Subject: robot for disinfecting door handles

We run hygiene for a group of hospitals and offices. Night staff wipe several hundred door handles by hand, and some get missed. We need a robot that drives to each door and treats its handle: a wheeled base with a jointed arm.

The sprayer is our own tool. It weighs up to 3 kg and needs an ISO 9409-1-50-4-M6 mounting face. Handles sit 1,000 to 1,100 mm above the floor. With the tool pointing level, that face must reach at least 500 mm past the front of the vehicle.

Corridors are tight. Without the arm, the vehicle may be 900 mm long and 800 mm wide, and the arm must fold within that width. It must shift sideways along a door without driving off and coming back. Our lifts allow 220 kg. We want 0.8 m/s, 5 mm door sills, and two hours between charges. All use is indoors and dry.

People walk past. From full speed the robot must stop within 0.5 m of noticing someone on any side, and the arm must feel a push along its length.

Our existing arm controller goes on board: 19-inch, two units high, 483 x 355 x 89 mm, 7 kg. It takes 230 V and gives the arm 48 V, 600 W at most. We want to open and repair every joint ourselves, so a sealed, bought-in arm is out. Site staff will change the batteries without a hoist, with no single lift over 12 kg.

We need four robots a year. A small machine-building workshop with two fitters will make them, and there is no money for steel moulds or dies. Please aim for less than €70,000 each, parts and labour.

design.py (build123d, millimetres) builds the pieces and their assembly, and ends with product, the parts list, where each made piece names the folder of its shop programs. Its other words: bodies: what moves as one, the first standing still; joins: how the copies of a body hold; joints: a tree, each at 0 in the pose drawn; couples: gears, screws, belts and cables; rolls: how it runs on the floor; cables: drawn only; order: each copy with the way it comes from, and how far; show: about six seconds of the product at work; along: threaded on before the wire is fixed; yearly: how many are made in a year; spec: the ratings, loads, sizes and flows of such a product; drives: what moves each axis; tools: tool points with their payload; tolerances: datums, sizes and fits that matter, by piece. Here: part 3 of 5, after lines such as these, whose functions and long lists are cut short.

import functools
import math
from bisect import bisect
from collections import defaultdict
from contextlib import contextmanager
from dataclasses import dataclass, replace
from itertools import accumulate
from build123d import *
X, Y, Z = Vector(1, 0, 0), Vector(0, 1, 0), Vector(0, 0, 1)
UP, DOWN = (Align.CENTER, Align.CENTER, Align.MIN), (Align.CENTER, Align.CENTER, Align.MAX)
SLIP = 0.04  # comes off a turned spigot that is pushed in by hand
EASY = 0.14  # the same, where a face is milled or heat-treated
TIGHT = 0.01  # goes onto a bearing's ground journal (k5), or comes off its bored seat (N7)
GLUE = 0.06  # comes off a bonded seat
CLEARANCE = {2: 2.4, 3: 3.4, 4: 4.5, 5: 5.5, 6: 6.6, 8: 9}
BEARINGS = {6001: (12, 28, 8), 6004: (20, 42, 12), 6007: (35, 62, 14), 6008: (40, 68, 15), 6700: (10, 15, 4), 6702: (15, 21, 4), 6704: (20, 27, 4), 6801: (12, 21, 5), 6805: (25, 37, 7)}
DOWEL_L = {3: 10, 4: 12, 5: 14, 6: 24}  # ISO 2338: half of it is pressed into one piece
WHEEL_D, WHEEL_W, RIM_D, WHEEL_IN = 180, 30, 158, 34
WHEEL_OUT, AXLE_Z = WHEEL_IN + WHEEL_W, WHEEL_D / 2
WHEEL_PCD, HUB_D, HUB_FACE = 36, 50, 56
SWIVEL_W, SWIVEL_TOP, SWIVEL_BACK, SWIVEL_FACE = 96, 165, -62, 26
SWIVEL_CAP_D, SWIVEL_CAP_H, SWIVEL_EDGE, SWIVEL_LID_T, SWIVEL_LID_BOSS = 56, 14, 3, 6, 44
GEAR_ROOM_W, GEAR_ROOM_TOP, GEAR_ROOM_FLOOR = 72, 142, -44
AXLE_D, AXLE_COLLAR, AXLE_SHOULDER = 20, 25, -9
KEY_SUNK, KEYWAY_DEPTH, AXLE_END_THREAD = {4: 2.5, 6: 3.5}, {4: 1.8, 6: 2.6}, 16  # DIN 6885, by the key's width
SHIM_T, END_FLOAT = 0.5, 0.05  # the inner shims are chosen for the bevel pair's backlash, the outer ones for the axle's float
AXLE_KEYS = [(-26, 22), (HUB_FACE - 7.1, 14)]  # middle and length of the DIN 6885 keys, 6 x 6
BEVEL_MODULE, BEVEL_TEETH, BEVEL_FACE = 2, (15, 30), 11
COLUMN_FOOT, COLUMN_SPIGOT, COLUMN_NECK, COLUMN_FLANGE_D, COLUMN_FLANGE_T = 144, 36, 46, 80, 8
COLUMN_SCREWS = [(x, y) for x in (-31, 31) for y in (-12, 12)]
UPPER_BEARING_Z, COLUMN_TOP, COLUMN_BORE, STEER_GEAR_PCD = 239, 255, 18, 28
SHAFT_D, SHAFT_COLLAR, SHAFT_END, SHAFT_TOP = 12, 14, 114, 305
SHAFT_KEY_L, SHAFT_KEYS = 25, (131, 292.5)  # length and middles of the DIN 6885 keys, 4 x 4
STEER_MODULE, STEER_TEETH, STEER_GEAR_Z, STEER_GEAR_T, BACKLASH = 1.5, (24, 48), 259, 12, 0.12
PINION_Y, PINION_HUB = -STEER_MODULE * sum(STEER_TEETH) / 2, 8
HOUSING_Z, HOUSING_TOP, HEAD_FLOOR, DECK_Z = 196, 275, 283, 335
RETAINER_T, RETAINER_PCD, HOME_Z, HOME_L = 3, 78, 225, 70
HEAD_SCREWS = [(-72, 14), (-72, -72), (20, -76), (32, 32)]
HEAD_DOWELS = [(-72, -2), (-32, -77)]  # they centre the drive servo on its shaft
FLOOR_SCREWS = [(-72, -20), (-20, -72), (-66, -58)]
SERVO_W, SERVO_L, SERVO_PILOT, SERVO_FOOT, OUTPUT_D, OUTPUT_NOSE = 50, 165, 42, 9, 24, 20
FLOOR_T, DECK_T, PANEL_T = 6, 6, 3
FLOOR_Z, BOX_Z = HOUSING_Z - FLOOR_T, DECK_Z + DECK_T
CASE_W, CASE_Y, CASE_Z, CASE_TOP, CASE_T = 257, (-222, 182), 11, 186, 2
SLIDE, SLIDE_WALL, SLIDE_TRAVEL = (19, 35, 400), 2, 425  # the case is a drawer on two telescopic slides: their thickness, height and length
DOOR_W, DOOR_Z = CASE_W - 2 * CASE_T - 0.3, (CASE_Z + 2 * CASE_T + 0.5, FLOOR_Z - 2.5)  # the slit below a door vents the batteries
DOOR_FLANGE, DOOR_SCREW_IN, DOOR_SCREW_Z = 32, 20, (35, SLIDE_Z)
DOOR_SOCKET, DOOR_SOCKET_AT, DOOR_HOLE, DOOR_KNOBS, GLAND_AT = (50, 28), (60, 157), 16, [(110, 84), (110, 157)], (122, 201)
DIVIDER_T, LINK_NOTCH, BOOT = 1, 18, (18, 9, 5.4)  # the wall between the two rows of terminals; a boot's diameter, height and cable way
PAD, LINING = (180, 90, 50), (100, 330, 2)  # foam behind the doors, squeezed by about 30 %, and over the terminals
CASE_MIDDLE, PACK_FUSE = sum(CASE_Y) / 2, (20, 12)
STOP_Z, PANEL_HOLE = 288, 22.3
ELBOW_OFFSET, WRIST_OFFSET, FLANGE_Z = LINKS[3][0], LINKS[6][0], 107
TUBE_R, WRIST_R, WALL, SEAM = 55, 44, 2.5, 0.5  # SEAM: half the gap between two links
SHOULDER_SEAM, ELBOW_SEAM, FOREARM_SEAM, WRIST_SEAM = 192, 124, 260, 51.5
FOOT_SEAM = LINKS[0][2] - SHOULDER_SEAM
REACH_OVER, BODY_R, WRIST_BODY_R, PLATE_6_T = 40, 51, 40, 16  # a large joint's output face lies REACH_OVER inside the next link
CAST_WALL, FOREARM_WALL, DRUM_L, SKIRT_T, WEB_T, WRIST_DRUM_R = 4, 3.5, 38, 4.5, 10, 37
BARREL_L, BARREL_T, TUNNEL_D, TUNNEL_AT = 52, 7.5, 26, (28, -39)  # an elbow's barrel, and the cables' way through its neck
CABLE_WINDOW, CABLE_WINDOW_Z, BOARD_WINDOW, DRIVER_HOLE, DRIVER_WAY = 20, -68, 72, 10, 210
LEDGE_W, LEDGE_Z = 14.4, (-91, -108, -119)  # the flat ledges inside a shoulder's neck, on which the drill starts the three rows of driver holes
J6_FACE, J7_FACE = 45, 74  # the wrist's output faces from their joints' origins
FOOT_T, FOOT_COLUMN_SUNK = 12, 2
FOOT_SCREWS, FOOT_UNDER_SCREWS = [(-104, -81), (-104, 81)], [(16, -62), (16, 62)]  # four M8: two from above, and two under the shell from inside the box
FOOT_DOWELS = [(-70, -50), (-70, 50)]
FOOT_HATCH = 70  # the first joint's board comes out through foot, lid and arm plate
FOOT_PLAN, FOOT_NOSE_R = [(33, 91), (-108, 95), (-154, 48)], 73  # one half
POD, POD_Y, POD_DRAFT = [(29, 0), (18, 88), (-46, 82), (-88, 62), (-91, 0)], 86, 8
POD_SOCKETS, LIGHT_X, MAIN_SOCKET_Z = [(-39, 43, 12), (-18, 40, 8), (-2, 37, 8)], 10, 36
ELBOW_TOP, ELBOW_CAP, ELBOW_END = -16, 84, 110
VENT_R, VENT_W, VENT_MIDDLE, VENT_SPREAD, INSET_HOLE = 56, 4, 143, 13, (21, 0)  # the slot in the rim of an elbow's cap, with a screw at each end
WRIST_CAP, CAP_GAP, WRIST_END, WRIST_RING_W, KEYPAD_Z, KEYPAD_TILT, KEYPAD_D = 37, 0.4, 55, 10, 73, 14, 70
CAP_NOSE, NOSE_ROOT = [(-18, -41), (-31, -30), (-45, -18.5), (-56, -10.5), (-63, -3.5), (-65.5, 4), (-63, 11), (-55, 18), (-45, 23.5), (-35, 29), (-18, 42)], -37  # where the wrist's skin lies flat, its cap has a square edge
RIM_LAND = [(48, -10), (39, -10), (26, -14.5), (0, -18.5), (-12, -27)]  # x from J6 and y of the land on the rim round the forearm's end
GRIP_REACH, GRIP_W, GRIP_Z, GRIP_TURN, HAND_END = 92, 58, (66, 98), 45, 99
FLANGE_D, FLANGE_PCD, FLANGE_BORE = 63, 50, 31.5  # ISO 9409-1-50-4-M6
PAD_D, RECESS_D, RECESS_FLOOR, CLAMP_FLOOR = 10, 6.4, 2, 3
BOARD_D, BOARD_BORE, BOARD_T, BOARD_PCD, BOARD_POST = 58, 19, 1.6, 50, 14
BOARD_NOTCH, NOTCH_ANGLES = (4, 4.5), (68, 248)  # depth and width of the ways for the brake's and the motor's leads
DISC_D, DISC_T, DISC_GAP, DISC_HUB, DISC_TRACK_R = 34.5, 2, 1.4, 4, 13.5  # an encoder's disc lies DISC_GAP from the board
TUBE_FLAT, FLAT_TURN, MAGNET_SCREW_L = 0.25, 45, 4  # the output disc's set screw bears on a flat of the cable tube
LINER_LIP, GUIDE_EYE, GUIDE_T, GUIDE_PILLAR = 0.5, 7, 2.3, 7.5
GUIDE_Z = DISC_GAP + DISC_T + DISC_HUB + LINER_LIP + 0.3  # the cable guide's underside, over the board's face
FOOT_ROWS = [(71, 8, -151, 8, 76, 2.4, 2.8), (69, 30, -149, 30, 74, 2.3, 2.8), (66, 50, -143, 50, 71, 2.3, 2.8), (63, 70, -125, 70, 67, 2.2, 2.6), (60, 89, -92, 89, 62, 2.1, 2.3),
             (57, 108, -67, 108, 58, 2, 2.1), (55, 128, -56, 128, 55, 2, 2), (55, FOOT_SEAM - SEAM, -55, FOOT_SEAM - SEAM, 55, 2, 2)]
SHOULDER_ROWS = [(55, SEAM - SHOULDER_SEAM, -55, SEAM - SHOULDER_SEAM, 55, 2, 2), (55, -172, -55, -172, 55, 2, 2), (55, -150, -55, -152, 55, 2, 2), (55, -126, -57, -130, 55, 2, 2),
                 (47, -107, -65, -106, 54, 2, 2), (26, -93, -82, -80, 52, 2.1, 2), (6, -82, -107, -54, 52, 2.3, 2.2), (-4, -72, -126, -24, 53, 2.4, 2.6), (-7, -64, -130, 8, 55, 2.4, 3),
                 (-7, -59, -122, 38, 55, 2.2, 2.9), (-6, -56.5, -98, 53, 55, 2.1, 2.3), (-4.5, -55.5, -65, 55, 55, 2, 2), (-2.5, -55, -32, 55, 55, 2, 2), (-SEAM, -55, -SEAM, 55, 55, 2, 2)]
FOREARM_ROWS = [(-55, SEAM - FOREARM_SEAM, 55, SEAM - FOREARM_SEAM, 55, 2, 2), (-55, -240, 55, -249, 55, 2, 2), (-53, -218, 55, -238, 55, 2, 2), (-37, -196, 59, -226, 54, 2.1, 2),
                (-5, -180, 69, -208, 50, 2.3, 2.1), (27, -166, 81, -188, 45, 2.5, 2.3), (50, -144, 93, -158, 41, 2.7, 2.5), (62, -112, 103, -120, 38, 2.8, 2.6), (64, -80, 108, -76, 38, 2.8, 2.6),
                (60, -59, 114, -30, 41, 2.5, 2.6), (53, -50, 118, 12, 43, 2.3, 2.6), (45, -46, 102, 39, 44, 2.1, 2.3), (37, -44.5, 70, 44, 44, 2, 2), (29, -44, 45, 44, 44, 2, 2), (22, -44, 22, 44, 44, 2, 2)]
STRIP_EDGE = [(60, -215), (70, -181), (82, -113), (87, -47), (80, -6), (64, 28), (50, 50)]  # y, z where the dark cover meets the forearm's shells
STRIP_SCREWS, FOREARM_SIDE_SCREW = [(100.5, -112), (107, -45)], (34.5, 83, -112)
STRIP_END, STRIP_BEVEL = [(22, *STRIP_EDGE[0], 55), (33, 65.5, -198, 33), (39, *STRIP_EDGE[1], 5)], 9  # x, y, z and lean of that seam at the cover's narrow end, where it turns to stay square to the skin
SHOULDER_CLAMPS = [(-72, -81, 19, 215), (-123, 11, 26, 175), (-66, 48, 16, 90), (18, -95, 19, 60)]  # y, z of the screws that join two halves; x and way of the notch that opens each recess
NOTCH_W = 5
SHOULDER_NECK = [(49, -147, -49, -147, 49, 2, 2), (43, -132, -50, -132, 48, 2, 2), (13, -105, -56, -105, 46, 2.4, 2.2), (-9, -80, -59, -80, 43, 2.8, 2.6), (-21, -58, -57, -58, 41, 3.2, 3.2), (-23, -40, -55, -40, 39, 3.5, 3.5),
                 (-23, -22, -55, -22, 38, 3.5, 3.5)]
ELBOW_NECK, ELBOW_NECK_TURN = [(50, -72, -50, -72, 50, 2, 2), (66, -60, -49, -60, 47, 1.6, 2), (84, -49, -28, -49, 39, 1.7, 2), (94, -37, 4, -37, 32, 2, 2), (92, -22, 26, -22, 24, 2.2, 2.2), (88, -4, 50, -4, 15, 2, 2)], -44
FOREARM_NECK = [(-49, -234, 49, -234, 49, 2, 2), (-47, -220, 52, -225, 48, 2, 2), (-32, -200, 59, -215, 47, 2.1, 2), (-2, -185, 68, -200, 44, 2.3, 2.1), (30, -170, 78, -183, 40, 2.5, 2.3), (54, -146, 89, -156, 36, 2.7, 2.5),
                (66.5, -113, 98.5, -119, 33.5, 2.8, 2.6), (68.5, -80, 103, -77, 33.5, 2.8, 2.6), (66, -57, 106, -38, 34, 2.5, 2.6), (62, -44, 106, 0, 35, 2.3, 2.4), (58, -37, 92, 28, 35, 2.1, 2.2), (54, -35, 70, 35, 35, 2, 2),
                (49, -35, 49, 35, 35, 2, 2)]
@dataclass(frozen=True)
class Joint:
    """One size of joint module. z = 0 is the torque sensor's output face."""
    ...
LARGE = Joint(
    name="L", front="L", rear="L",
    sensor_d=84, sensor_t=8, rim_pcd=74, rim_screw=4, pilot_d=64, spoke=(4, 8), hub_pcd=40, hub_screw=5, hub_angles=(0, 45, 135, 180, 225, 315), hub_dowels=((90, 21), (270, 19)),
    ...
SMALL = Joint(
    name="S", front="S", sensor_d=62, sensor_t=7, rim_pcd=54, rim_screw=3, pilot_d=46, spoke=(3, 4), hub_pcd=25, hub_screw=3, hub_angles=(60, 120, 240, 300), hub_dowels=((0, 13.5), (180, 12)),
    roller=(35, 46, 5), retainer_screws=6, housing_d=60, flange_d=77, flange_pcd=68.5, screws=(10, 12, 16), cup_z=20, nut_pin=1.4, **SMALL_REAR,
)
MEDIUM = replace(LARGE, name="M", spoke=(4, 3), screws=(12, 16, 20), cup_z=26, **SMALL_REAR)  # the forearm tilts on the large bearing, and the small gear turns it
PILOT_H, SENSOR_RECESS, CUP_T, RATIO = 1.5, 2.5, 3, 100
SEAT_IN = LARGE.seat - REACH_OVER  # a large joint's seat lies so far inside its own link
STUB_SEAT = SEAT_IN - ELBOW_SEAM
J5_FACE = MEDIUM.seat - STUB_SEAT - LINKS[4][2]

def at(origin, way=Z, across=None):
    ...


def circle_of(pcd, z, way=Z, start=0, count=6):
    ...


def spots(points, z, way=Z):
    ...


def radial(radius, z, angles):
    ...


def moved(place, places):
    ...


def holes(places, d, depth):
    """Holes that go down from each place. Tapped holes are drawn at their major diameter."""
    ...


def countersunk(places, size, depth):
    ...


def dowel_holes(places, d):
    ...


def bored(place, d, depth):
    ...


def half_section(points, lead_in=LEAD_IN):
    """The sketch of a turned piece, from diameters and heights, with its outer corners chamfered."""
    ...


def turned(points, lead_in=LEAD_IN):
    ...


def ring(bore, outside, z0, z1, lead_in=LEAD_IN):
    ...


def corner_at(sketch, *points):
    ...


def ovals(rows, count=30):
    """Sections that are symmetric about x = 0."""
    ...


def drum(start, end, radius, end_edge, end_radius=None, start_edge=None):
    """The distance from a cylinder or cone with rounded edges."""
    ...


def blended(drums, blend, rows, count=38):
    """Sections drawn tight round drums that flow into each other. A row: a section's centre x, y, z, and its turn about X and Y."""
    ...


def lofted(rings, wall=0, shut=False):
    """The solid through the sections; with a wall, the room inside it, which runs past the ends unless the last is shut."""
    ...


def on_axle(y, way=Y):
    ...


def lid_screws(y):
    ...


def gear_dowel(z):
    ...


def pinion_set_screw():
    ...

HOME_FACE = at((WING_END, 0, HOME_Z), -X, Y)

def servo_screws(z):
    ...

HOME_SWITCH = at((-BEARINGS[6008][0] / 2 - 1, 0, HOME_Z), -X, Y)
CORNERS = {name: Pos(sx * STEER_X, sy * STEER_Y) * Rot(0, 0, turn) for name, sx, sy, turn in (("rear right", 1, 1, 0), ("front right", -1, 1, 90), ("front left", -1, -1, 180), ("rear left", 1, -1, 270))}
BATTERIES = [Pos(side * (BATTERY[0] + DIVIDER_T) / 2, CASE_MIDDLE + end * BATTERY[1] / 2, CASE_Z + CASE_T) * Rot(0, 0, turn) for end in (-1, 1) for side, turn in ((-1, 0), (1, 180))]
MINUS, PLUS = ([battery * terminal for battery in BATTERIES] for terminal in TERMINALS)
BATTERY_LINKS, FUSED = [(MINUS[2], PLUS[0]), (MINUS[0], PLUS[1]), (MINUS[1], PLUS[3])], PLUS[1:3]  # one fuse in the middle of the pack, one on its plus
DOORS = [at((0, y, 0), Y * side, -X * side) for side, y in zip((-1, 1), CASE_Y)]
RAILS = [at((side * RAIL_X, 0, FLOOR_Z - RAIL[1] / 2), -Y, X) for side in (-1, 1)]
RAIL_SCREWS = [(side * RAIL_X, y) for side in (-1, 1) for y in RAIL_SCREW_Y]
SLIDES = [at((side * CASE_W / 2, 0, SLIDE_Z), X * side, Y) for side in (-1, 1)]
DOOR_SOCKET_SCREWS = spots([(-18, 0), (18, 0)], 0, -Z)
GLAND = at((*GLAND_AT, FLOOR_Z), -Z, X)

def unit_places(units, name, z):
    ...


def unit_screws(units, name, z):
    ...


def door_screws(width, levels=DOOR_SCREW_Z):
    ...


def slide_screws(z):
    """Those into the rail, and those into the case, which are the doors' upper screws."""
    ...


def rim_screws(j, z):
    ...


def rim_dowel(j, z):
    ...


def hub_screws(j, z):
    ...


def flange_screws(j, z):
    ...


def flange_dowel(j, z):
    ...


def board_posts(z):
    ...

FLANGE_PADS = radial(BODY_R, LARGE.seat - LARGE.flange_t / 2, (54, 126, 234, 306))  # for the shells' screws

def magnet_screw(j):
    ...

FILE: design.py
def make_link_magnet(j):
    """The same two tracks. It comes off, so that the board can be changed; its set screw is tightened on the tube's flat, which also gives it its place again."""
    back, bore, hub = j.tube_end - DISC_HUB, j.tube_d + SLIP, j.tube_d + 8
    with BuildPart() as magnet:
        revolve(half_section([(bore, back - DISC_T), (DISC_D, back - DISC_T), (DISC_D, back), (hub, back), (hub, j.tube_end), (bore, j.tube_end)], 0.2), Axis.Z)
        holes([magnet_screw(j) * Pos(0, 0, 1)], 2, 6)
    return magnet.part


def make_cable_tube(j):
    with BuildPart() as tube:
        add(ring(j.tube_d - 2, j.tube_d + TIGHT, j.tube_z, j.tube_end, 0.3))
        with Locations((j.tube_d / 2 - TUBE_FLAT, 0, j.tube_end)):
            Box(1, j.tube_d, DISC_HUB, align=(Align.MIN, Align.CENTER, Align.MAX), mode=Mode.SUBTRACT)
    return tube.part


def make_tube_liner(j):
    """It keeps the leads off the steel and covers both rims; its lip lies captive between the tube's end and the cable guide."""
    (bore, outside), lip = j.liner, j.tube_d - 0.2
    return turned([(bore, j.tube_z - 1), (outside, j.tube_z - 1), (outside, j.tube_end), (lip, j.tube_end), (lip, j.tube_end + LINER_LIP), (bore + 0.8, j.tube_end + LINER_LIP), (bore, j.tube_end)], 0)


def make_cable_guide():
    """It stands still on two of the board's posts. The leads are tied to its horn and bend over its flared eye, so that they only twist in the tube, and nothing pulls at their plugs."""
    top = GUIDE_Z + GUIDE_T
    with BuildPart() as guide:
        with BuildSketch(Plane.XY.offset(GUIDE_Z)):
            SlotCenterToCenter(BOARD_PCD, GUIDE_PILLAR, rotation=135)
            Circle(9)
            Circle(GUIDE_EYE / 2, mode=Mode.SUBTRACT)
        extrude(amount=GUIDE_T)
        fillet(guide.edges().filter_by(GeomType.CIRCLE).filter_by(lambda e: abs(e.radius - GUIDE_EYE / 2) < 0.01).sort_by(Axis.Z)[-1], 1.8)
        with Locations(*board_posts(0)[1::2]):
            Cylinder(GUIDE_PILLAR / 2, GUIDE_Z, align=UP)
        with Locations((0, -6.8, top)):
            Box(3, 2.4, 3, align=UP)  # the horn, and its head, which keeps the tie on
            with Locations((0, 0, 3)):
                Box(6, 2.4, 1.5, align=UP)
        holes(board_posts(top)[1::2], CLEARANCE[3], top)
    return guide.part


def make_joint_board():
    depth, width = BOARD_NOTCH
    with BuildPart() as board:
        with BuildSketch():
            Circle(BOARD_D / 2)
            Circle(BOARD_BORE / 2, mode=Mode.SUBTRACT)
            with Locations(*(Rot(0, 0, angle) * Pos(BOARD_D / 2, 0) for angle in NOTCH_ANGLES)):
                SlotOverall(2 * depth, width, mode=Mode.SUBTRACT)
        extrude(amount=BOARD_T)
        holes(board_posts(BOARD_T), 3.2, BOARD_T)
    return board.part


# Link bodies. Shoulder links stand along z with their barrel toward -y; elbow links and the wrist stand along z with their barrel at +x, toward +y

SHOULDER_FACE = REACH_OVER - SHOULDER_SEAM
J1_HOUSING, J1_OUTPUT = at((0, 0, FOOT_SEAM + REACH_OVER), -Z, X), at((0, 0, SHOULDER_FACE), -Z, X)
J2_HOUSING, J2_OUTPUT = at((0, REACH_OVER, 0), -Y, X), at((0, -REACH_OVER, 0), Y, X)
J3_HOUSING, J3_OUTPUT = Pos(0, 0, STUB_SEAT - LARGE.seat), J1_OUTPUT
J4_HOUSING, J4_OUTPUT = at((ELBOW_OFFSET, -REACH_OVER, 0), Y, X), at((ELBOW_OFFSET, REACH_OVER, 0), -Y, X)
J5_HOUSING, J5_OUTPUT = Pos(0, 0, STUB_SEAT - MEDIUM.seat), at((0, 0, J5_FACE), -Z, X)
J6_HOUSING, J6_OUTPUT = at((WRIST_OFFSET, -J6_FACE, 0), Y, X), at((0, J6_FACE, 0), -Y, X)
J7_HOUSING, J7_OUTPUT = Pos(0, 0, -J7_FACE), at((0, 0, J7_FACE), -Z, X)
FOOT_SEAT, J6_SEAT, J7_SEAT = FOOT_SEAM - SEAT_IN, SMALL.seat - J6_FACE, SMALL.seat - J7_FACE

# Where the shells are screwed to the bodies; z points out of the body
COLUMN_PADS = [pad for z in (FOOT_T + 6, 84) for pad in radial(BODY_R, z, (60, 300))]
FOOT_PADS = moved(J1_HOUSING, FLANGE_PADS) + COLUMN_PADS
COLLAR_PADS, BARREL_PADS = radial(BODY_R, 24 - SHOULDER_SEAM, (66, 114, 250, 290)), moved(J2_HOUSING, FLANGE_PADS[2:])
SHOULDER_PADS = COLLAR_PADS + BARREL_PADS
ELBOW_PADS = {
    1: radial(BODY_R, STUB_SEAT + 5, (60, 120)) + radial(BODY_R, STUB_SEAT + 26, (12,)) + radial(BODY_R, STUB_SEAT + 32, (120,)) + [J4_HOUSING * pad for y in (27, 52) for pad in radial(BODY_R, REACH_OVER + y, (300,))],
    -1: radial(BODY_R, STUB_SEAT + 5, (240, 300)) + radial(BODY_R, STUB_SEAT + 32, (240,)),
}
SIDE_PADS = [at((side * FOREARM_SIDE_SCREW[0], *FOREARM_SIDE_SCREW[1:]), X * side, Y) for side in (-1, 1)]

FOREARM_PADS = radial(BODY_R, 19 - FOREARM_SEAM, (240, 300)) + moved(J6_OUTPUT, radial(WRIST_DRUM_R, 14, (240, 300))) + SIDE_PADS
STRIP_PADS = [at((0, y, z), Y, X) for y, z in STRIP_SCREWS]
WRIST_PADS = {1: radial(WRIST_BODY_R, J7_SEAT + 7, (120,)) + radial(WRIST_BODY_R, J7_SEAT + 19, (120,)), -1: radial(WRIST_BODY_R, J7_SEAT + 7, (240,)) + radial(WRIST_BODY_R, J7_SEAT + 19, (240,))}
HAND_PADS = radial(FLANGE_D / 2, 88, (GRIP_TURN + 120, GRIP_TURN - 120))
TOOL_SOCKET = radial(WRIST_R, 88, (GRIP_TURN + 180,))[0]


def output_seat(place, j, depth=WEB_T):
    """The threads and the dowel's hole in the face that takes a torque sensor."""
    holes(moved(place, rim_screws(j, 0) + rim_dowel(j, 0)), j.rim_screw, depth)


def module_seat(place, j, depth):
    """The bore that takes a joint's motor housing, and the threads and the dowel's hole for its flange."""
    bored(place * at((0, 0, j.seat), -Z, X), j.gear_d + SLIP, depth)
    holes(moved(place, flange_screws(j, j.seat)), j.rim_screw, 13)
    dowel_holes(moved(place, flange_dowel(j, j.seat)), j.rim_screw)


def driver_holes(place, j):
    """The way to the hub's screws, through a neck's wall and the drum beyond it."""
    holes([place * screw * Pos(0, 0, DRIVER_WAY) for screw in hub_screws(j, 0)], DRIVER_HOLE, DRIVER_WAY - WEB_T - 1)


def column_screws(z):
    return circle_of(LARGE.flange_pcd, z, -Z, 15, 12)


def column_dowel(z, way):
    return circle_of(LARGE.flange_pcd, z, way, 180, 1)


def make_foot_plate():
    with BuildPart() as plate:
        with BuildSketch() as plan:
            Polygon(*FOOT_PLAN, *((x, -y) for x, y in FOOT_PLAN[::-1]), align=None)
            Circle(FOOT_NOSE_R)
            fillet(plan.vertices().filter_by(lambda v: 0 < v.X < FOOT_NOSE_R - 1), 11)
            fillet(plan.vertices().filter_by(lambda v: v.X < -100), 25)
        extrude(amount=FOOT_T)
        bored(Pos(0, 0, FOOT_T), 2 * BODY_R + EASY, FOOT_COLUMN_SUNK)
        holes([Pos(0, 0, FOOT_T)], FOOT_HATCH, FOOT_T)
        countersunk(spots(FOOT_SCREWS, FOOT_T), 8, FOOT_T)
        holes(spots(FOOT_UNDER_SCREWS, FOOT_T), 8, FOOT_T)
        holes(spots(FOOT_DOWELS, FOOT_T), 6, FOOT_T)
        countersunk(column_screws(0), 4, FOOT_T)
        holes(column_dowel(0, -Z), 4, FOOT_T)
    return plate.part


def make_foot_column():
    low = FOOT_T - FOOT_COLUMN_SUNK
    with BuildPart() as column:
        add(ring(LARGE.gear_d + SLIP, 2 * BODY_R, low, FOOT_SEAT))
        holes(moved(J1_HOUSING, flange_screws(LARGE, LARGE.seat)), LARGE.rim_screw, 15)
        holes(column_screws(low), 4, 10)
        dowel_holes(moved(J1_HOUSING, flange_dowel(LARGE, LARGE.seat)) + column_dowel(low, -Z), 4)
        holes(radial(BODY_R, MAIN_SOCKET_Z, (180,)), 24, 20)  # cable way
        holes(COLUMN_PADS, 3, 12)
    return column.part


@dataclass(frozen=True)
class Drum:
    """An end of a cast link, in its joint's frame. With a skirt it takes a torque sensor, without one a joint's motor."""

    place: Location
    joint: Joint
    length: float  # from the machined face to its rear end
    skirt: float = 0
    radius: float = BODY_R
    wall: float = SKIRT_T

    fit = property(lambda drum: min(drum.length, LARGE.back - LARGE.seat + 1) if drum.joint is LARGE else WEB_T)  # the length of a motor's bore

    def ends(self, stock=0):
        return (-self.length, self.skirt) if self.skirt else (self.joint.seat - stock, self.joint.seat + self.length)

    def solid(self, stock=0):
        return self.place * ring(0, 2 * self.radius, *self.ends(stock), 0)

    def hollow(self, stock=0):
        """stock: what the foundry leaves on the machined faces."""
        j, (low, high), outside = self.joint, self.ends(stock), 2 * self.radius
        if self.skirt:
            inside, pilot, top = outside - 2 * self.wall, j.pilot_d - EASY, PILOT_H + stock
            face = [(inside, top)] if stock else [(inside, 0), (pilot, 0), (pilot, top)]
            back = [(inside, -WEB_T), (inside, low)] if self.length > WEB_T else []
            points = [(j.opening, -WEB_T), *back, (outside, low), (outside, high), (inside, high), *face, (j.opening, top)]
        else:
            bore, room, end = j.gear_d + SLIP - 2 * stock, LARGE.gear_d + 2, j.seat + self.fit
            back = [(bore, high)] if end >= high else [(room, high), (room, end), (bore, end)]
            points = [(bore, low), (outside, low), (outside, high), *back]
        return self.place * turned(points, 0)


def cast_room(place, d, length, corner=0):
    """A round hollow that goes down from the place; corner rounds its edge there."""
    with BuildPart() as room:
        Cylinder(d / 2, length, align=DOWN)
        if corner:
            fillet(room.edges().sort_by(Axis.Z)[-1], corner)
    return place * room.part


@dataclass(frozen=True)
class Casting:
    """A hollow link: a neck between two drums. Its windows let the cables and the core's prints out."""

    # The foundry's fillets, R 3, are left out
    rows: list
    drums: list
    windows: list  # place, diameter, length and any corner
    wall: float = CAST_WALL  # none: the drums nearly meet, and the rooms hollow the neck
    turn: float = 0
    pads: tuple = ()  # bosses in the neck's wall
    ledges: tuple = ()  # they run out to its sides, so that the core draws from its box

    def neck(self, wall=0):
        return lofted(ovals(self.rows, 2 * len(self.rows) + 4), wall).rotate(Axis.Z, self.turn)

    def room(self):
        with BuildPart() as room:
            add(self.neck(self.wall))
            if self.ledges:
                with Locations(*self.ledges):
                    Box(BODY_R, LEDGE_W, 40, align=(Align.MIN, Align.CENTER, Align.MIN), mode=Mode.SUBTRACT)
        return room.part

    def shape(self, stock=0):
        with BuildPart() as casting:
            add(self.neck())
            if self.wall:
                add(self.room(), mode=Mode.SUBTRACT)
            for window in self.windows:
                add(cast_room(*window), mode=Mode.SUBTRACT)
            if self.pads:
                with Locations(*self.pads):
                    Cylinder(PAD_D / 2, 8, align=DOWN)
            for drum in self.drums:
                add(drum.solid(stock), mode=Mode.SUBTRACT)
                add(drum.hollow(stock))
        return casting.part


SHOULDER_COLLAR, SHOULDER_WINDOW = Drum(J1_OUTPUT, LARGE, WEB_T, 21), (at((0, -75, CABLE_WINDOW_Z), -Y, X), CABLE_WINDOW, 30)
SHOULDER_LEDGES = tuple(Rot(0, 0, turn) * Pos(p.X - LEDGE_W / 2, side * p.Y, z) for turn, side in ((0, 1), (180, -1))
                        for p, z in zip((Vector(LARGE.hub_pcd / 2, 0).rotate(Axis.Z, angle) for angle in (-45, 0, 45)), LEDGE_Z))
WRIST_WINDOW = (at((0, 120, 0), Y, X), SMALL.opening + 3, 40)
ELBOW_ROOMS = [  # for the board, the end shield, the cables, the shell's way on, the fourth joint's flange with the back shell, and the cap's lugs
    (Pos(0, 0, 0), BOARD_WINDOW, 62),
    (Pos(0, 0, STUB_SEAT + DRUM_L + 7), LARGE.gear_d + 2, 16),
    (at((TUNNEL_AT[0], 90, TUNNEL_AT[1]), Y, X), TUNNEL_D, 66),
    (at((17, 90, -7), Y, X), 32, 66),
    (at((ELBOW_OFFSET, SEAT_IN, 0), Y, X), 2 * TUBE_R + 22, 80, 14),
    (at((ELBOW_OFFSET, SEAT_IN + BARREL_L + 18, 0), Y, X), 200, 20),
]
CASTINGS = {
    1: Casting(SHOULDER_NECK, [SHOULDER_COLLAR, Drum(J2_HOUSING, LARGE, DRUM_L)], [SHOULDER_WINDOW], ledges=SHOULDER_LEDGES),
    2: Casting(SHOULDER_NECK, [SHOULDER_COLLAR, Drum(J2_OUTPUT, LARGE, SEAT_IN + DRUM_L - REACH_OVER, 33, wall=BARREL_T)], [SHOULDER_WINDOW], ledges=SHOULDER_LEDGES),
    3: Casting(ELBOW_NECK, [Drum(J3_HOUSING, LARGE, DRUM_L), Drum(J4_OUTPUT, LARGE, SEAT_IN + BARREL_L - REACH_OVER, REACH_OVER - SEAT_IN, wall=BARREL_T)], ELBOW_ROOMS, 0, ELBOW_NECK_TURN),
    4: Casting(ELBOW_NECK, [Drum(J5_HOUSING, MEDIUM, DRUM_L), Drum(J4_HOUSING, LARGE, BARREL_L)], ELBOW_ROOMS, 0, ELBOW_NECK_TURN),
    5: Casting(FOREARM_NECK, [Drum(J5_OUTPUT, MEDIUM, WEB_T, 7), Drum(J6_OUTPUT, SMALL, WEB_T, 19, WRIST_DRUM_R)], [WRIST_WINDOW], FOREARM_WALL, pads=(*SIDE_PADS, *STRIP_PADS)),
}


def make_link_1_body():
    with BuildPart() as body:
        add(CASTINGS[1].shape())
        output_seat(J1_OUTPUT, LARGE)
        driver_holes(J1_OUTPUT, LARGE)
        module_seat(J2_HOUSING, LARGE, DRUM_L)
        holes(COLLAR_PADS, 3, SKIRT_T + 0.5)
    return body.part


def make_link_2_body():
    with BuildPart() as body:
        add(CASTINGS[2].shape())
        output_seat(J3_OUTPUT, LARGE)
        driver_holes(J3_OUTPUT, LARGE)
        output_seat(J2_OUTPUT, LARGE)
        holes(SHOULDER_PADS, 3, BARREL_T + 0.5)
    return body.part


def make_link_3_body():
    with BuildPart() as body:
        add(CASTINGS[3].shape())
        module_seat(J3_HOUSING, LARGE, DRUM_L)
        output_seat(J4_OUTPUT, LARGE)
        holes(ELBOW_PADS[1] + ELBOW_PADS[-1], 3, 9)
    return body.part


def make_link_4_body():
    with BuildPart() as body:
        add(CASTINGS[4].shape())
        module_seat(J5_HOUSING, MEDIUM, WEB_T)
        module_seat(J4_HOUSING, LARGE, DRUM_L)
        holes(ELBOW_PADS[1] + ELBOW_PADS[-1], 3, 9)
    return body.part


def make_link_5_body():
    with BuildPart() as body:
        add(CASTINGS[5].shape())
        output_seat(J5_OUTPUT, MEDIUM)
        driver_holes(J5_OUTPUT, MEDIUM)
        output_seat(J6_OUTPUT, SMALL)
        holes(FOREARM_PADS + STRIP_PADS, 3, 8)
    return body.part


def knuckle(radius, seat, levels, offset, face, end_r, bridge, hollows):
    """A sleeve along z, and a plate with a round end that stands off it. levels: where the plate begins, the sleeve ends and its rib behind the plate ends."""
    skirt, high, rib = levels
    top = seat + high
    with BuildPart() as body:
        with BuildSketch(Plane.XY.offset(seat + skirt)) as plan:
            Circle(radius)
            with Locations((0, face)):
                Rectangle(offset + end_r + 1, PLATE_6_T, align=Align.MIN)
            fillet(plan.vertices().filter_by(lambda v: 1 < v.X < radius + 1 and abs(v.Y) > 1), 11)
        extrude(amount=end_r + 1 - seat - skirt)
        with Locations((offset, face, 0)):
            Box(2 * end_r, PLATE_6_T, 2 * end_r + 2, align=(Align.CENTER, Align.MIN, Align.CENTER))
        with BuildSketch(Plane.XZ) as front:
            Polygon((-radius - 1, seat - 1), (radius + 1, seat - 1), *bridge, (-radius - 1, top), align=None)
            with Locations((offset, 0)):
                Circle(end_r)
            fillet(corner_at(front, *(bridge[k] for k in hollows)), 11)
        extrude(amount=radius + 1, both=True, mode=Mode.INTERSECT)
        with Locations((0, face, top)):
            Box(300, 100, 200, align=(Align.CENTER, Align.MAX, Align.MIN), mode=Mode.SUBTRACT)
        with Locations((0, face + PLATE_6_T, seat + rib)):
            Box(300, 100, 200, align=(Align.CENTER, Align.MIN, Align.MIN), mode=Mode.SUBTRACT)
        with Locations((0, 0, seat)):
            Cylinder(radius, skirt, align=UP)
    return body.part


def make_link_6_body():
    high = SMALL.motor_end - SMALL.seat
    with BuildPart() as body:
        add(knuckle(WRIST_BODY_R, J7_SEAT, (8, high, high), WRIST_OFFSET, J6_SEAT, WRIST_BODY_R - 1, [(WRIST_BODY_R + 1, -27), (WRIST_OFFSET - 20, -27), (WRIST_OFFSET, 0), (WRIST_OFFSET - 31, 23), (28, J7_SEAT + high)], (0, 1, 4)))
        module_seat(J7_HOUSING, SMALL, high + 22)
        module_seat(J6_HOUSING, SMALL, PLATE_6_T)
        holes(WRIST_PADS[1] + WRIST_PADS[-1], 3, 12)
    return body.part


def make_wrist_ring():
    return ring(SMALL.flange_d + GLUE, 2 * WRIST_R - 1, SMALL.seat - WRIST_RING_W - SEAM, SMALL.seat - SEAM)


def make_tool_flange():
    rear = J7_FACE - PILOT_H
    with BuildPart() as flange:
        revolve(half_section([(FLANGE_BORE, rear), (SMALL.pilot_d - SLIP, rear), (SMALL.pilot_d - SLIP, J7_FACE), (FLANGE_D, J7_FACE), (FLANGE_D, FLANGE_Z), (FLANGE_BORE, FLANGE_Z)]), Axis.Z)
        output_seat(J7_OUTPUT, SMALL)
        holes(circle_of(FLANGE_PCD, FLANGE_Z, Z, 45, 4), 6, 12)
        holes([Pos(FLANGE_PCD / 2, 0, FLANGE_Z)], 6, 8)  # pin hole, H7
        holes(HAND_PADS, 3, 9)
        holes([TOOL_SOCKET], 8, WRIST_R)  # M8 x 1
        holes(radial(FLANGE_D / 2, sum(GRIP_Z) / 2, (GRIP_TURN,)), 4.5, FLANGE_D / 2)  # cable way
    return flange.part


# Shells


def bosses(places, d, length, mode=Mode.SUBTRACT):
    with Locations(*places):
        Cylinder(d / 2, length, align=UP, mode=mode)


def recessed(places, floor=RECESS_FLOOR, length=50):
    bosses(places, CLEARANCE[3], floor + 1)
    bosses([p * Pos(0, 0, floor) for p in places], RECESS_D, length)


def keep(place):
    """Keeps what lies on the +z side of the place."""
    with Locations(place):
        Box(700, 700, 400, align=UP, mode=Mode.INTERSECT)


def pod(inset):
    with BuildPart() as part:
        with BuildSketch(Plane.XZ) as side:
            Polygon(*POD, align=None)
            if inset:
                offset(amount=-inset, kind=Kind.INTERSECTION)
            fillet(side.vertices().filter_by(lambda v: v.Y > 20), 9 - inset)
        extrude(amount=POD_Y, both=True)
        for flank in pod_spots(0, 0):
            keep(turned_over(flank * Pos(0, 0, -inset)))
        fillet(part.edges().filter_by(lambda e: abs(e.center().Y) > 50 and e.center().Z > 10), 6 - inset)
    return part.part


def pod_spots(x, z):
    return [Pos(0, side * POD_Y) * Rot(side * POD_DRAFT, 0, 0) * at((x, 0, z), Y * side, X) for side in (-1, 1)]


MAIN_SOCKET = at((FOOT_PLAN[-1][0] + 1, 0, MAIN_SOCKET_Z), -X, Y)
LIGHT, LIGHT_Z, PLUG_OUTLET = (6, 54, 1.2), 48, at((-24, 0, 25), -X)


def make_foot_shell():
    rings = [[(y, -x, z) for x, y, z in section] for section in ovals(FOOT_ROWS, 18)]
    with BuildPart() as room:
        add(lofted(rings, WALL))
        add(pod(WALL))
        bosses(FOOT_PADS, PAD_D, 40)
        bosses([MAIN_SOCKET * Pos(0, 0, -PANEL_T - 20)], 33, 20, Mode.ADD)
    with BuildPart() as shell:
        add(lofted(rings))
        add(pod(0))
        bosses([MAIN_SOCKET * Pos(0, 0, -20)], 38, 20, Mode.ADD)
        add(room.part, mode=Mode.SUBTRACT)
        keep(Pos(0, 0, FOOT_T))
        recessed(FOOT_PADS, length=30)
        holes([MAIN_SOCKET], PANEL_HOLE, 10)
        for x, z, d in POD_SOCKETS:
            holes(pod_spots(x, z), d + 0.3, WALL + 1)
        with Locations(*pod_spots(LIGHT_X, LIGHT_Z)):
            Box(LIGHT[0] + 0.4, LIGHT[1] + 0.4, LIGHT[2], align=DOWN, mode=Mode.SUBTRACT)
        holes(pod_spots(LIGHT_X, LIGHT_Z), 3, WALL + 1)
    return shell.part


def make_status_light():
    with BuildPart() as light:
        with BuildSketch(Plane.XY.offset(-LIGHT[2])):
            RectangleRounded(*LIGHT[:2], 2)
        extrude(amount=2)
    return light.part


def make_arm_plug():
    with BuildPart() as plug:
        revolve(half_section([(24, 3), (29, 3), (29, 14), (24, 16), (24, 34), (18, 37), (0, 37), (0, 9), (24, 9)]), Axis.Z)
        with Locations(PLUG_OUTLET):
            Cylinder(8, 24, align=DOWN)
    return plug.part


def shoulder_clamps(x):
    return [at((x, y, z), X, Y) for y, z, *_ in SHOULDER_CLAMPS]


@functools.cache
def shoulder_skin():
    rings = ovals(SHOULDER_ROWS)
    with BuildPart() as room:
        add(lofted(rings, WALL))
        bosses(SHOULDER_PADS, PAD_D, 20)
        bosses(shoulder_clamps(-60), 9, 120)
    with BuildPart() as skin:
        add(lofted(rings))
        add(room.part, mode=Mode.SUBTRACT)
        recessed(SHOULDER_PADS, length=20)
        recessed(shoulder_clamps(0), CLAMP_FLOOR, 60)
        holes(shoulder_clamps(0), 2.3, 8)
        with Locations(*(at((x, y, z), X, Y) * Rot(0, 0, way) for y, z, x, way in SHOULDER_CLAMPS)):
            Box(RECESS_D, NOTCH_W, 30, align=(Align.MIN, Align.CENTER, Align.MIN), mode=Mode.SUBTRACT)
    return skin.part


def half_of(skin, place):
    with BuildPart() as half:
        add(skin)
        keep(place)
    return half.part


def make_shoulder_shell(side):
    return half_of(shoulder_skin(), at((0, 0, 0), X * side))


def cap_screws(place, radius, middle, spread):
    return [place * Rot(0, 0, middle + side * spread) * Pos(radius, 0) for side in (-1, 1)]


def lugs(places):
    """Where a cap's screws go: a boss in the cap, on a lug of the shell."""
    bosses([p * Pos(0, 0, -8) for p in places], 9, 40)
    with Locations(*(p * Pos(0, 0, -8) for p in places)):
        Box(30, 7, 7, align=(Align.MIN, Align.CENTER, Align.MIN), mode=Mode.SUBTRACT)


def turned_over(place):
    return place * Rot(180, 0, 0)


ELBOW_CAP_AT, ELBOW_INSET_AT = at((ELBOW_OFFSET, ELBOW_CAP, 0), Y, X), at((ELBOW_OFFSET, ELBOW_END, 0), Y, X)
ELBOW_CAP_SCREWS = cap_screws(ELBOW_CAP_AT, VENT_R, VENT_MIDDLE, VENT_SPREAD)
ELBOW_AXIS, ELBOW_EDGE, INSET_D, INSET_SUNK = at((ELBOW_OFFSET, SEAM, 0), Y, X), 24, 68, 1


@functools.cache
def elbow_skin():
    """The stub's half toward +y, the barrel, and the bridge that flows from one into the other."""
    stub, barrel = drum((0, 0, -200), (0, 0, ELBOW_TOP), TUBE_R, ELBOW_EDGE), drum((ELBOW_OFFSET, -22, 0), (ELBOW_OFFSET, ELBOW_END + 5, 0), TUBE_R, 35, start_edge=20)
    rings = blended([stub, barrel, drum((-8, -12, -82), (88, 94, 2), 37, 36, 45)], 18, [(0, 0, SEAM - ELBOW_SEAM, 0, 0), (2, 0, -106, -8, 0), (12, 3, -82, -20, 0), (30, 10, -52, -34, 0), (44, 20, -28, -46, 0),
                    (62, 42, -10, -60, 0), (72, 70, -6, -74, 0), (78, 94, -3, -85, 0), (81, 104, -1, -89, 0), (ELBOW_OFFSET, ELBOW_END, 0, -90, 0)])
    with BuildPart() as room:
        add(lofted(rings, WALL, shut=True))
        bosses(ELBOW_PADS[1], PAD_D, 30)
        lugs(ELBOW_CAP_SCREWS)
    with BuildPart() as skin:
        add(lofted(rings))
        add(room.part, mode=Mode.SUBTRACT)
        keep(ELBOW_AXIS)
        recessed(ELBOW_PADS[1], length=30)
        recessed(ELBOW_CAP_SCREWS, CLAMP_FLOOR, 30)
        holes(ELBOW_CAP_SCREWS, 2.3, 8)
        holes([ELBOW_INSET_AT * Pos(0, 0, 1)], INSET_D + 0.4, INSET_SUNK + 1)
    return skin.part


def make_elbow_shell():
    return half_of(elbow_skin(), turned_over(ELBOW_CAP_AT))


def make_elbow_cap():
    with BuildPart() as cap:
        add(half_of(elbow_skin(), ELBOW_CAP_AT))
        with BuildSketch(Plane(ELBOW_CAP_AT).offset(CLAMP_FLOOR + 1)):
            SlotArc(Edge.make_circle(VENT_R, start_angle=VENT_MIDDLE - VENT_SPREAD, end_angle=VENT_MIDDLE + VENT_SPREAD), VENT_W)
        extrude(amount=ELBOW_END - ELBOW_CAP, mode=Mode.SUBTRACT)
    return cap.part


def make_elbow_inset():
    with BuildPart() as inset:
        revolve(half_section([(0, -INSET_SUNK), (INSET_D, -INSET_SUNK), (INSET_D, 0.4), (INSET_D - 6, 1.2), (0, 1.2)], 0), Axis.Z)
        holes(spots([INSET_HOLE], 1.2), 4, INSET_SUNK + 1.2)
    return inset.part


def elbow_stub(inset):
    with BuildPart() as stub:
        with Locations((0, 0, SEAM - ELBOW_SEAM - inset)):
            Cylinder(TUBE_R - inset, ELBOW_SEAM - SEAM + ELBOW_TOP, align=UP, rotation=(0, 0, 90))
        fillet(stub.edges().sort_by(Axis.Z)[-1], ELBOW_EDGE - inset)
        holes([ELBOW_AXIS * Pos(0, 0, 1)], 2 * (TUBE_R + 1.5 + inset), 80)  # room for the other link's barrel
    return stub.part


def make_elbow_back_shell():
    with BuildPart() as room:
        add(elbow_stub(WALL))
        bosses(ELBOW_PADS[-1], PAD_D, 20)
    with BuildPart() as shell:
        add(elbow_stub(0))
        add(room.part, mode=Mode.SUBTRACT)
        keep(turned_over(ELBOW_AXIS))
        recessed(ELBOW_PADS[-1], length=20)
    return shell.part


@functools.cache
def forearm_skin():
    rings = ovals(FOREARM_ROWS, 36)
    with BuildPart() as room:
        add(lofted(rings, WALL))
        bosses(FOREARM_PADS + STRIP_PADS, PAD_D, 40)
    with BuildPart() as skin:
        add(lofted(rings))
        add(room.part, mode=Mode.SUBTRACT)
        recessed(FOREARM_PADS + STRIP_PADS, length=40)
    return skin.part


def strip_region(gap):
    with BuildSketch(Plane.YZ) as region:
        with BuildLine():
            edge = Spline(*((y + gap, z) for y, z in STRIP_EDGE))
            Polyline(edge @ 1, (140, STRIP_EDGE[-1][1]), (140, STRIP_EDGE[0][1]), edge @ 0)
        make_face()
    return region.sketch


def strip_room(gap):
    """All that the dark cover takes of the forearm's skin."""
    sections = []
    for x, y, z, lean in STRIP_END:
        edge, bevel = Vector(x, y + gap), Vector(STRIP_BEVEL, 0).rotate(Axis.Z, lean)
        half = [edge - bevel, edge + bevel, Vector((edge + bevel).X, 140)]
        with BuildSketch(Plane.XY.offset(z)) as section:
            Polygon(*half, *(Vector(-p.X, p.Y) for p in half[::-1]), align=None)
        sections.append(section.sketch)
    with BuildPart() as room:
        extrude(strip_region(gap), 70, both=True)
        keep(Pos(0, 0, STRIP_EDGE[1][1]))
        loft(sections)
    return room.part


@functools.cache
def forearm_white():
    with BuildPart() as white:
        add(forearm_skin())
        add(strip_room(0), mode=Mode.SUBTRACT)
    return white.part


def make_forearm_shell(side):
    return half_of(forearm_white(), at((0, 0, 0), X * side))


def make_forearm_cover():
    with BuildPart() as cover:
        add(forearm_skin())
        add(strip_room(0.3), mode=Mode.INTERSECT)
    return cover.part


WRIST_CAP_AT, WRIST_INSET_AT = at((WRIST_OFFSET, WRIST_CAP, 0), (0.14, 1, 0), (1, -0.14, 0)), at((WRIST_OFFSET, WRIST_END, 0), Y, X)
WRIST_CAP_SCREWS = cap_screws(WRIST_CAP_AT, 39.5, 180, 30)
KEYPAD_AT = Pos(0, 0, KEYPAD_Z) * Rot(0, -KEYPAD_TILT, 0)


def teardrop(place, grow=0.0):
    with BuildSketch(Plane(place)) as drop:
        with BuildLine():
            CenterArc((0, 0), 21 + grow, 0, 360)
            CenterArc((-27, 0), 11 + grow, 0, 360)
        make_hull()
    return drop.sketch


def cap_room(gap, sunk=0):
    """All that the dark cap takes of the wrist's skin."""
    with BuildPart() as room:
        with BuildSketch(Plane(WRIST_INSET_AT)):
            with BuildLine():
                nose = Spline(*((x - gap, y) for x, y in CAP_NOSE))
                Polyline(nose @ 1, (0, 60), (60, 60), (60, -60), (0, -60), nose @ 0)
            make_face()
        extrude(amount=40, both=True)
        keep(WRIST_CAP_AT * Pos(0, 0, -sunk))
    return room.part


@functools.cache
def wrist_skin():
    stub, barrel = drum((0, 0, -140), (0, 0, 98), WRIST_R, 42), drum((WRIST_OFFSET, -26, 0), (WRIST_OFFSET, WRIST_END + 3, 0), WRIST_R, 35, start_edge=18)
    rings = blended([stub, barrel, drum((-24, 0, 58), (122, 4, 0), 35, 34, 38), drum((-10, 4, -6), (112, 28, 0), 36, 35, 36)], 16,
                    [(0, 0, -WRIST_SEAM - 8, 0, 0), (20, 0, -36, 0, 0), (44, 5, 0, 0, 0), (34, 5, 36, 0, 0), (10, 0, 64, 0, 0), (0, 0, 90, 0, 0)])
    with BuildPart() as under_nose:
        add(cap_room(CAP_GAP, WALL))
        keep(turned_over(WRIST_CAP_AT))
        keep(at((WRIST_OFFSET + NOSE_ROOT, 0, 0), -X))
    with BuildPart() as room:
        add(lofted(rings, WALL))
        keep(turned_over(KEYPAD_AT * Pos(0, 0, -WALL)))
        keep(turned_over(WRIST_INSET_AT * Pos(0, 0, -WALL)))
        add(under_nose.part)
        bosses(WRIST_PADS[1] + WRIST_PADS[-1], PAD_D, 20)
        lugs(WRIST_CAP_SCREWS)
    with BuildPart() as skin:
        add(lofted(rings))
        keep(Pos(0, 0, -WRIST_SEAM + SEAM))
        keep(turned_over(KEYPAD_AT))
        keep(turned_over(WRIST_INSET_AT))
        holes([J6_HOUSING * Pos(0, 0, SMALL.seat)], 2 * (WRIST_R + 1), 60)  # room for the forearm's end
        add(room.part, mode=Mode.SUBTRACT)
        recessed(WRIST_PADS[1] + WRIST_PADS[-1], length=20)
        recessed(WRIST_CAP_SCREWS, CLAMP_FLOOR, 30)
        holes(WRIST_CAP_SCREWS, 2.3, 8)
        holes([KEYPAD_AT], 44.4, WALL + 1)
        extrude(teardrop(WRIST_INSET_AT, 0.2), -INSET_SUNK, mode=Mode.SUBTRACT)
    return skin.part


def make_wrist_shell():
    with BuildPart() as shell:
        add(wrist_skin())
        keep(at((0, 0, 0), Y))
        add(cap_room(CAP_GAP), mode=Mode.SUBTRACT)
    return shell.part


def make_wrist_back_shell():
    with BuildPart() as shell:
        add(half_of(wrist_skin(), at((0, 0, 0), -Y)))
        with BuildSketch(Plane(Pos(WRIST_OFFSET, 0))):
            Polygon(*RIM_LAND, (RIM_LAND[0][0], RIM_LAND[-1][1]), align=None)
        extrude(amount=WRIST_R + 2 * WALL, dir=Z, mode=Mode.SUBTRACT)
    return shell.part


def make_wrist_cap():
    with BuildPart() as cap:
        add(wrist_skin())
        add(cap_room(0), mode=Mode.INTERSECT)
    return cap.part


def make_wrist_inset():
    with BuildPart() as inset:
        extrude(teardrop(Pos(0, 0, -INSET_SUNK)), 2.2)
    return inset.part


def make_keypad():
    with BuildPart() as pad:
        revolve(half_section([(0, -WALL), (44, -WALL), (44, 0), (KEYPAD_D, 0), (KEYPAD_D - 2, 2), (KEYPAD_D - 16, 3.5), (0, 3.5)], 0), Axis.Z)
        with BuildSketch(Plane.XY.offset(3.5)):
            Circle(16)
            Rectangle(34, 1.5, rotation=45, mode=Mode.SUBTRACT)
            Rectangle(34, 1.5, rotation=-45, mode=Mode.SUBTRACT)
            Circle(5, mode=Mode.SUBTRACT)
            with PolarLocations(22, 4, 45):
                Circle(4)
        extrude(amount=1)
    return pad.part


def grip(inset):
    """The guiding grip, drawn along x and then turned by GRIP_TURN."""
    low, high = GRIP_Z
    with BuildPart() as part:
        with BuildSketch(Plane.XY.offset(low + inset)) as plan:
            Polygon((10, -GRIP_W / 2 - 6 + inset), (GRIP_REACH - inset, -GRIP_W / 2 + inset), (GRIP_REACH - inset, GRIP_W / 2 - inset), (10, GRIP_W / 2 + 6 - inset), align=None)
            fillet(plan.vertices().group_by(Axis.X)[-1], 9 - inset)
        extrude(amount=high - low - 2 * inset)
        fillet(part.edges().filter_by(Plane.XY).filter_by(lambda e: e.center().X > 11), 5 - inset)
    return part.part.rotate(Axis.Z, GRIP_TURN)


GRIP_SLANT = math.degrees(math.atan2(6, GRIP_REACH - 10))
GRIP_BUTTONS = moved(Rot(0, 0, GRIP_TURN), [at((60, 0, GRIP_Z[0]), -Z, Y)] + [Pos(GRIP_REACH, side * GRIP_W / 2) * Rot(0, 0, -side * GRIP_SLANT) * at((-26, 0, sum(GRIP_Z) / 2), Y * side, X) for side in (-1, 1)])
BUTTON = (24, 11)


def make_hand_shell():
    with BuildPart() as room:
        add(ring(0, 2 * (WRIST_R - WALL), WRIST_SEAM - 1, HAND_END - WALL - 0.5, 3))
        add(grip(WALL))
        bosses(HAND_PADS, PAD_D, 20)
    with BuildPart() as shell:
        with Locations((0, 0, WRIST_SEAM + SEAM)):
            Cylinder(WRIST_R, HAND_END - WRIST_SEAM - SEAM, align=UP)
        fillet(shell.edges().sort_by(Axis.Z)[-1], 5)
        add(grip(0))
        add(room.part, mode=Mode.SUBTRACT)
        holes([Pos(0, 0, HAND_END)], FLANGE_D + 0.6, 5)
        recessed(HAND_PADS, length=20)
        holes([TOOL_SOCKET], 8.4, 6)
        for place in GRIP_BUTTONS:
            with BuildSketch(Plane(place)):
                RectangleRounded(BUTTON[0] + 0.4, BUTTON[1] + 0.4, 4)
            extrude(amount=-1, mode=Mode.SUBTRACT)
        holes(GRIP_BUTTONS, 3, WALL + 1)
    return shell.part


def make_grip_button():
    with BuildPart() as button:
        with BuildSketch(Plane.XY.offset(-1)):
            RectangleRounded(*BUTTON, 3.8)
        extrude(amount=2.5)
    return button.part


# Putting it together

PLACES, BODIES, JOINS, JOINTS, COUPLES, DRIVES = defaultdict(list), defaultdict(list, frame=[]), [], [], [], []
HERE = Location()


def numbers(vector):
    return [round(v, 6) + 0.0 for v in vector]


def way_in(place, way=Z):
    return numbers((place * Pos(way)).position - place.position)

@dataclass
class Bench:
    """Gives the copies their places, their bodies and their steps. Places and ways are in its own frame."""

    frame: Location
    body: str
    steps: list

    def on(self, place=HERE, body=None):
        return Bench(self.frame * place, body or self.body, self.steps)

    def copy(self, name, place=HERE):
        PLACES[name].append(self.frame * place)
        BODIES[self.body].append(f"{name}-{len(PLACES[name])}")
        return BODIES[self.body][-1]

    def step(self, copies, way, travel):
        self.steps.append({"put": copies, "from": way_in(self.frame, way), "travel": travel})
        return copies

    def put(self, name, place=HERE, way=Z, travel=120, **joins):
        copy = self.step([self.copy(name, place)], way, travel)[0]
        JOINS.extend([copy, other, how] for how, other in joins.items())
        return copy

    def unit(self, names, place=HERE, way=Z, travel=120):
        return self.step([self.copy(name, place) for name in names], way, travel)

    def fit(self, name, places, travel=40, **joins):
        """Pieces that go in along their own z, such as screws."""
        ways = defaultdict(list)
        for place in places:
            ways[tuple(way_in(place))].append(self.copy(name, place))
        copies = [copy for way, alike in ways.items() for copy in self.step(alike, Vector(way), travel)]
        JOINS.extend([copy, other, how] for copy in copies for how, other in joins.items())
        return copies

    def dowels(self, d, places, into):
        return self.fit(f"Dowel {d}", [place * Pos(0, 0, -DOWEL_L[d] / 2) for place in places], press=into)

    def rings(self, name, place, way, turning):
        return self.step([self.on(body=turning).copy(f"{name} inner", place), self.copy(f"{name} outer", place)], way, 120)

    def bearing(self, name, place, way, seat, turning):
        inner, outer = self.rings(name, place, way, turning)
        JOINS.append([outer, seat, "press"])
        return inner

    @contextmanager
    def aside(self, name, way=Z, travel=200):
        group = Bench(self.frame, self.body, [])
        yield group
        self.steps.append({"group": name, "steps": group.steps})
        self.step([f"@{name}"], way, travel)


def hinge(name, on, moves, place, axis, **more):
    JOINTS.append({"name": name, "type": "hinge", "on": on, "moves": moves, "at": numbers(place.position), "axis": numbers(axis), **more})


def pressed(piece, *rings):
    JOINS.extend([ring, piece, "press"] for ring in rings)


def build_swivel(swivel, name):
    """Both bearings are pressed onto the axle on the bench, by their inner rings; it then goes into the housing by hand."""
    wheel, shaft = swivel.on(on_axle(0), f"{name} wheel"), swivel.on(Rot(0, 0, 90 / BEVEL_TEETH[0]), f"{name} shaft")
    swivel.put("Swivel housing")
    width = BEARINGS[6004][2]
    swivel.put("Shim", on_axle(GEAR_ROOM_FLOOR - width, -Y), Y)
    keys = [at((AXLE_D / 2 - KEY_SUNK[6], 0, middle), X, Z) for middle, _ in AXLE_KEYS]
    with wheel.aside(f"{name} axle") as bench:
        axle = bench.put("Axle")
        bench.fit("Gear key", keys[:1], press=axle)
        crown = bench.put("Bevel wheel", Rot(180, 0, 0), -Z)
        standing = Bench(swivel.frame, swivel.body, bench.steps)
        for y, way in ((GEAR_ROOM_FLOOR, -Y), (SWIVEL_FACE, Y)):
            inner, _ = standing.rings("Bearing 6004", on_axle(y, way), way, wheel.body)
            pressed(axle, inner)
    swivel.put("Shim", on_axle(SWIVEL_FACE + width + END_FLOAT), Y)
    with swivel.aside(f"{name} lid", Y) as bench:
        bench.put("Shaft seal", on_axle(0), Y, press=bench.put("Swivel lid"))
    swivel.fit("Sunk screw M4x16", lid_screws(SWIVEL_FACE + SWIVEL_LID_T))
    with swivel.aside(f"{name} column") as bench:
        column = bench.put("Steering column")
        lower = bench.bearing("Bearing 6001", Pos(0, 0, COLUMN_FOOT), -Z, column, shaft.body)
        turning = Bench(shaft.frame, shaft.body, bench.steps)
        drive_shaft = turning.put("Drive shaft", travel=200)
        pressed(drive_shaft, lower, bench.bearing("Bearing 6801", Pos(0, 0, COLUMN_TOP - BEARINGS[6801][2]), Z, column, shaft.body))
        turning.fit("Shaft key", [at((SHAFT_D / 2 - KEY_SUNK[4], 0, middle), X, Z) for middle in SHAFT_KEYS], press=drive_shaft)
        pinion = turning.put("Bevel pinion", Pos(0, 0, AXLE_Z), -Z, press=drive_shaft)
    swivel.fit("Sunk screw M6x20", spots(COLUMN_SCREWS, SWIVEL_TOP + COLUMN_FLANGE_T))
    wheel.put("Hub key", keys[1])
    wheel.put("Wheel hub")
    with wheel.aside(f"{name} tyre") as bench:
        tread = bench.put("Tread", glue=bench.put("Wheel disc"))
    wheel.fit("Screw M5x12", circle_of(WHEEL_PCD, WHEEL_OUT - 5, start=30))
    wheel.fit("Sunk screw M6x20", [Pos(0, 0, WHEEL_OUT)])
    hinge(wheel.body, swivel.body, wheel.body, wheel.frame * Pos(0, 0, WHEEL_IN + WHEEL_W / 2), Y)
    hinge(shaft.body, swivel.body, shaft.body, shaft.frame * Pos(0, 0, COLUMN_TOP), Z)
    COUPLES.append({"follows": f"{name} shaft", "drive": f"{name} wheel", "ratio": round(swivel.frame.y_axis.direction.Y) * BEVEL_TEETH[1] / BEVEL_TEETH[0], "between": [pinion, crown]})
    return column, shaft.frame, tread


def build_wheel_module(base, name):
    corner = base.on(CORNERS[name])
    with corner.aside(f"{name} housing") as bench:
        housing = bench.put("Module housing")
        rings = [bench.bearing(f"Bearing {number}", Pos(0, 0, z), way, housing, f"{name} swivel") for number, z, way in ((6007, UPPER_BEARING_Z, Z), (6008, HOUSING_Z, -Z))]
        bench.put("Bearing retainer", Pos(0, 0, HOUSING_Z - RETAINER_T), -Z)
        bench.fit("Button screw M4x12", circle_of(RETAINER_PCD, HOUSING_Z - RETAINER_T, -Z, 45, 4))
        bench.put("Home switch", HOME_SWITCH, -X)
        bench.put("Panel nut M8", turned_over(HOME_FACE), -X, 40)
    corner.fit("Sunk screw M6x20", spots(FLOOR_SCREWS, FLOOR_Z, -Z))
    hinge(f"{name} steering", "frame", f"{name} swivel", corner.frame * Pos(0, 0, HOUSING_Z), Z)
    swivel = base.on(Pos(corner.frame.position) * Rot(0, 0, 0 if corner.frame.position.Y > 0 else 180), f"{name} swivel")
    with swivel.aside(f"{name} swivel", -Z) as bench:
        column, shaft, tread = build_swivel(bench, name)
    pressed(column, *rings)
    swivel.dowels(4, gear_dowel(COLUMN_TOP), column)
    gear = swivel.put("Steering gear")
    swivel.fit("Screw M4x20", circle_of(STEER_GEAR_PCD, STEER_GEAR_Z + STEER_GEAR_T - 4.5))
    corner.dowels(5, spots(HEAD_DOWELS, HOUSING_TOP), housing)
    corner.put("Module head")
    corner.fit("Sunk screw M5x20", spots(HEAD_SCREWS[:2], HEAD_FLOOR))
    corner.fit("Screw M5x12", spots(HEAD_SCREWS[2:], HEAD_FLOOR - 5))
    with corner.aside(f"{name} steering servo") as bench:
        output = bench.on(Pos(0, PINION_Y) * Rot(0, 0, 180 / STEER_TEETH[0]), f"{name} pinion")
        steering = bench.step([bench.copy("Steering servo", Pos(0, PINION_Y, HEAD_FLOOR)), output.copy("Steering output", Pos(0, 0, HEAD_FLOOR))], Z, 120)
        pinion = output.put("Steering pinion", way=-Z)
        output.fit("Set screw", [pinion_set_screw()])
    driving = corner.step([corner.copy("Drive servo", Pos(0, 0, HEAD_FLOOR)), Bench(shaft, f"{name} shaft", []).copy("Drive output", Pos(0, 0, HEAD_FLOOR))], Z, 120)
    corner.fit("Screw M4x16", servo_screws(HEAD_FLOOR + SERVO_FOOT), 60)
    hinge(output.body, "frame", output.body, output.frame * Pos(0, 0, HEAD_FLOOR), Z)
    COUPLES.append({"follows": f"{name} pinion", "drive": f"{name} steering", "ratio": -STEER_TEETH[1] / STEER_TEETH[0], "between": [pinion, gear]})
    DRIVES.append({"joint": f"{name} steering", "by": steering, "rated": 25, "peak": 50, "speed": 180})
    DRIVES.append({"joint": f"{name} wheel", "by": driving, "rated": 14, "peak": 30, "speed": 570, "brake": True, "with": f"{name} steering"})
    return [f"{name} wheel", tread]


def build_units(bench, units, z):
    for name in units:
        bench.fit(name, unit_places(units, name, z), 120)
        bench.fit("Screw M4x8", unit_screws(units, name, z + 2))


def through_panel(bench, names, place, nut, wall=PANEL_T):
    """A button or socket from outside, and its nut from inside."""
    bench = bench.on(place)
    copies = bench.unit(names, travel=60)
    bench.put(f"Panel nut M{nut}", Pos(0, 0, -wall), -Z, 40)
    return copies


def build_door(base, name, place):
    with base.on(place).aside(name.lower()) as bench:
        door = bench.put(name)
        bench.fit("Clinch nut", [turned_over(p) for p in door_screws(DOOR_W - 2 * CASE_T)], press=door)
        bench.put("Battery pad", Pos(0, DOOR_SCREW_Z[0] + PAD[1] / 2, -CASE_T - PAD[2]), -Z, glue=door)
        if name == "Socket door":
            bench.fit("Clinch nut", spots(DOOR_KNOBS, -CASE_T, -Z), press=door)
            bench.fit("Door knob", spots(DOOR_KNOBS, 0))
            bench.unit(["Battery socket", "Battery plug"], Pos(*DOOR_SOCKET_AT))
            bench.fit("Screw M4x8", moved(Pos(*DOOR_SOCKET_AT, -CASE_T), DOOR_SOCKET_SCREWS))
    base.on(place).fit("Button screw M6x8", door_screws(CASE_W, DOOR_SCREW_Z[:1]))


def build_batteries(base, plate):
    base.put("Battery lining", Pos(0, CASE_MIDDLE, FLOOR_Z - LINING[2]), -Z, glue=plate)
    for rail in RAILS:
        base.put("Battery rail", rail, -Z)
    base.fit("Sunk screw M6x16", spots(RAIL_SCREWS, HOUSING_Z))
    for slide in SLIDES:
        base.unit(["Slide track", "Slide runner"], slide, -Z)
        base.on(slide).fit("Button screw M5x12", slide_screws(SLIDE[0] - SLIDE_WALL)[0])
    with base.aside("battery case", -Y, 460) as bench:
        bench.put("Battery tray")
        for place in BATTERIES:
            bench.put("Battery", place, travel=200)
        bench.put("Battery divider", at((-DIVIDER_T / 2, CASE_MIDDLE, CASE_Z + CASE_T), X, Y), travel=200)
        bench.fit("Pack fuse", FUSED)
        ways = [(a, b.position - a.position) for pair in BATTERY_LINKS for a, b in (pair, pair[::-1]) if a not in FUSED] + [(MINUS[3], Y)]
        for (terminal, way), screw in zip(ways, bench.fit("Button screw M5x8", [terminal for terminal, _ in ways])):
            bench.put("Terminal boot", at(terminal.position, Z, way), press=screw)
        for name, place in zip(("Battery door", "Socket door"), DOORS):
            build_door(bench, name, place)
    for slide in SLIDES:
        base.on(slide).fit("Button screw M6x10", slide_screws(SLIDE_WALL)[1])
    base.fit("Cable gland", [GLAND])
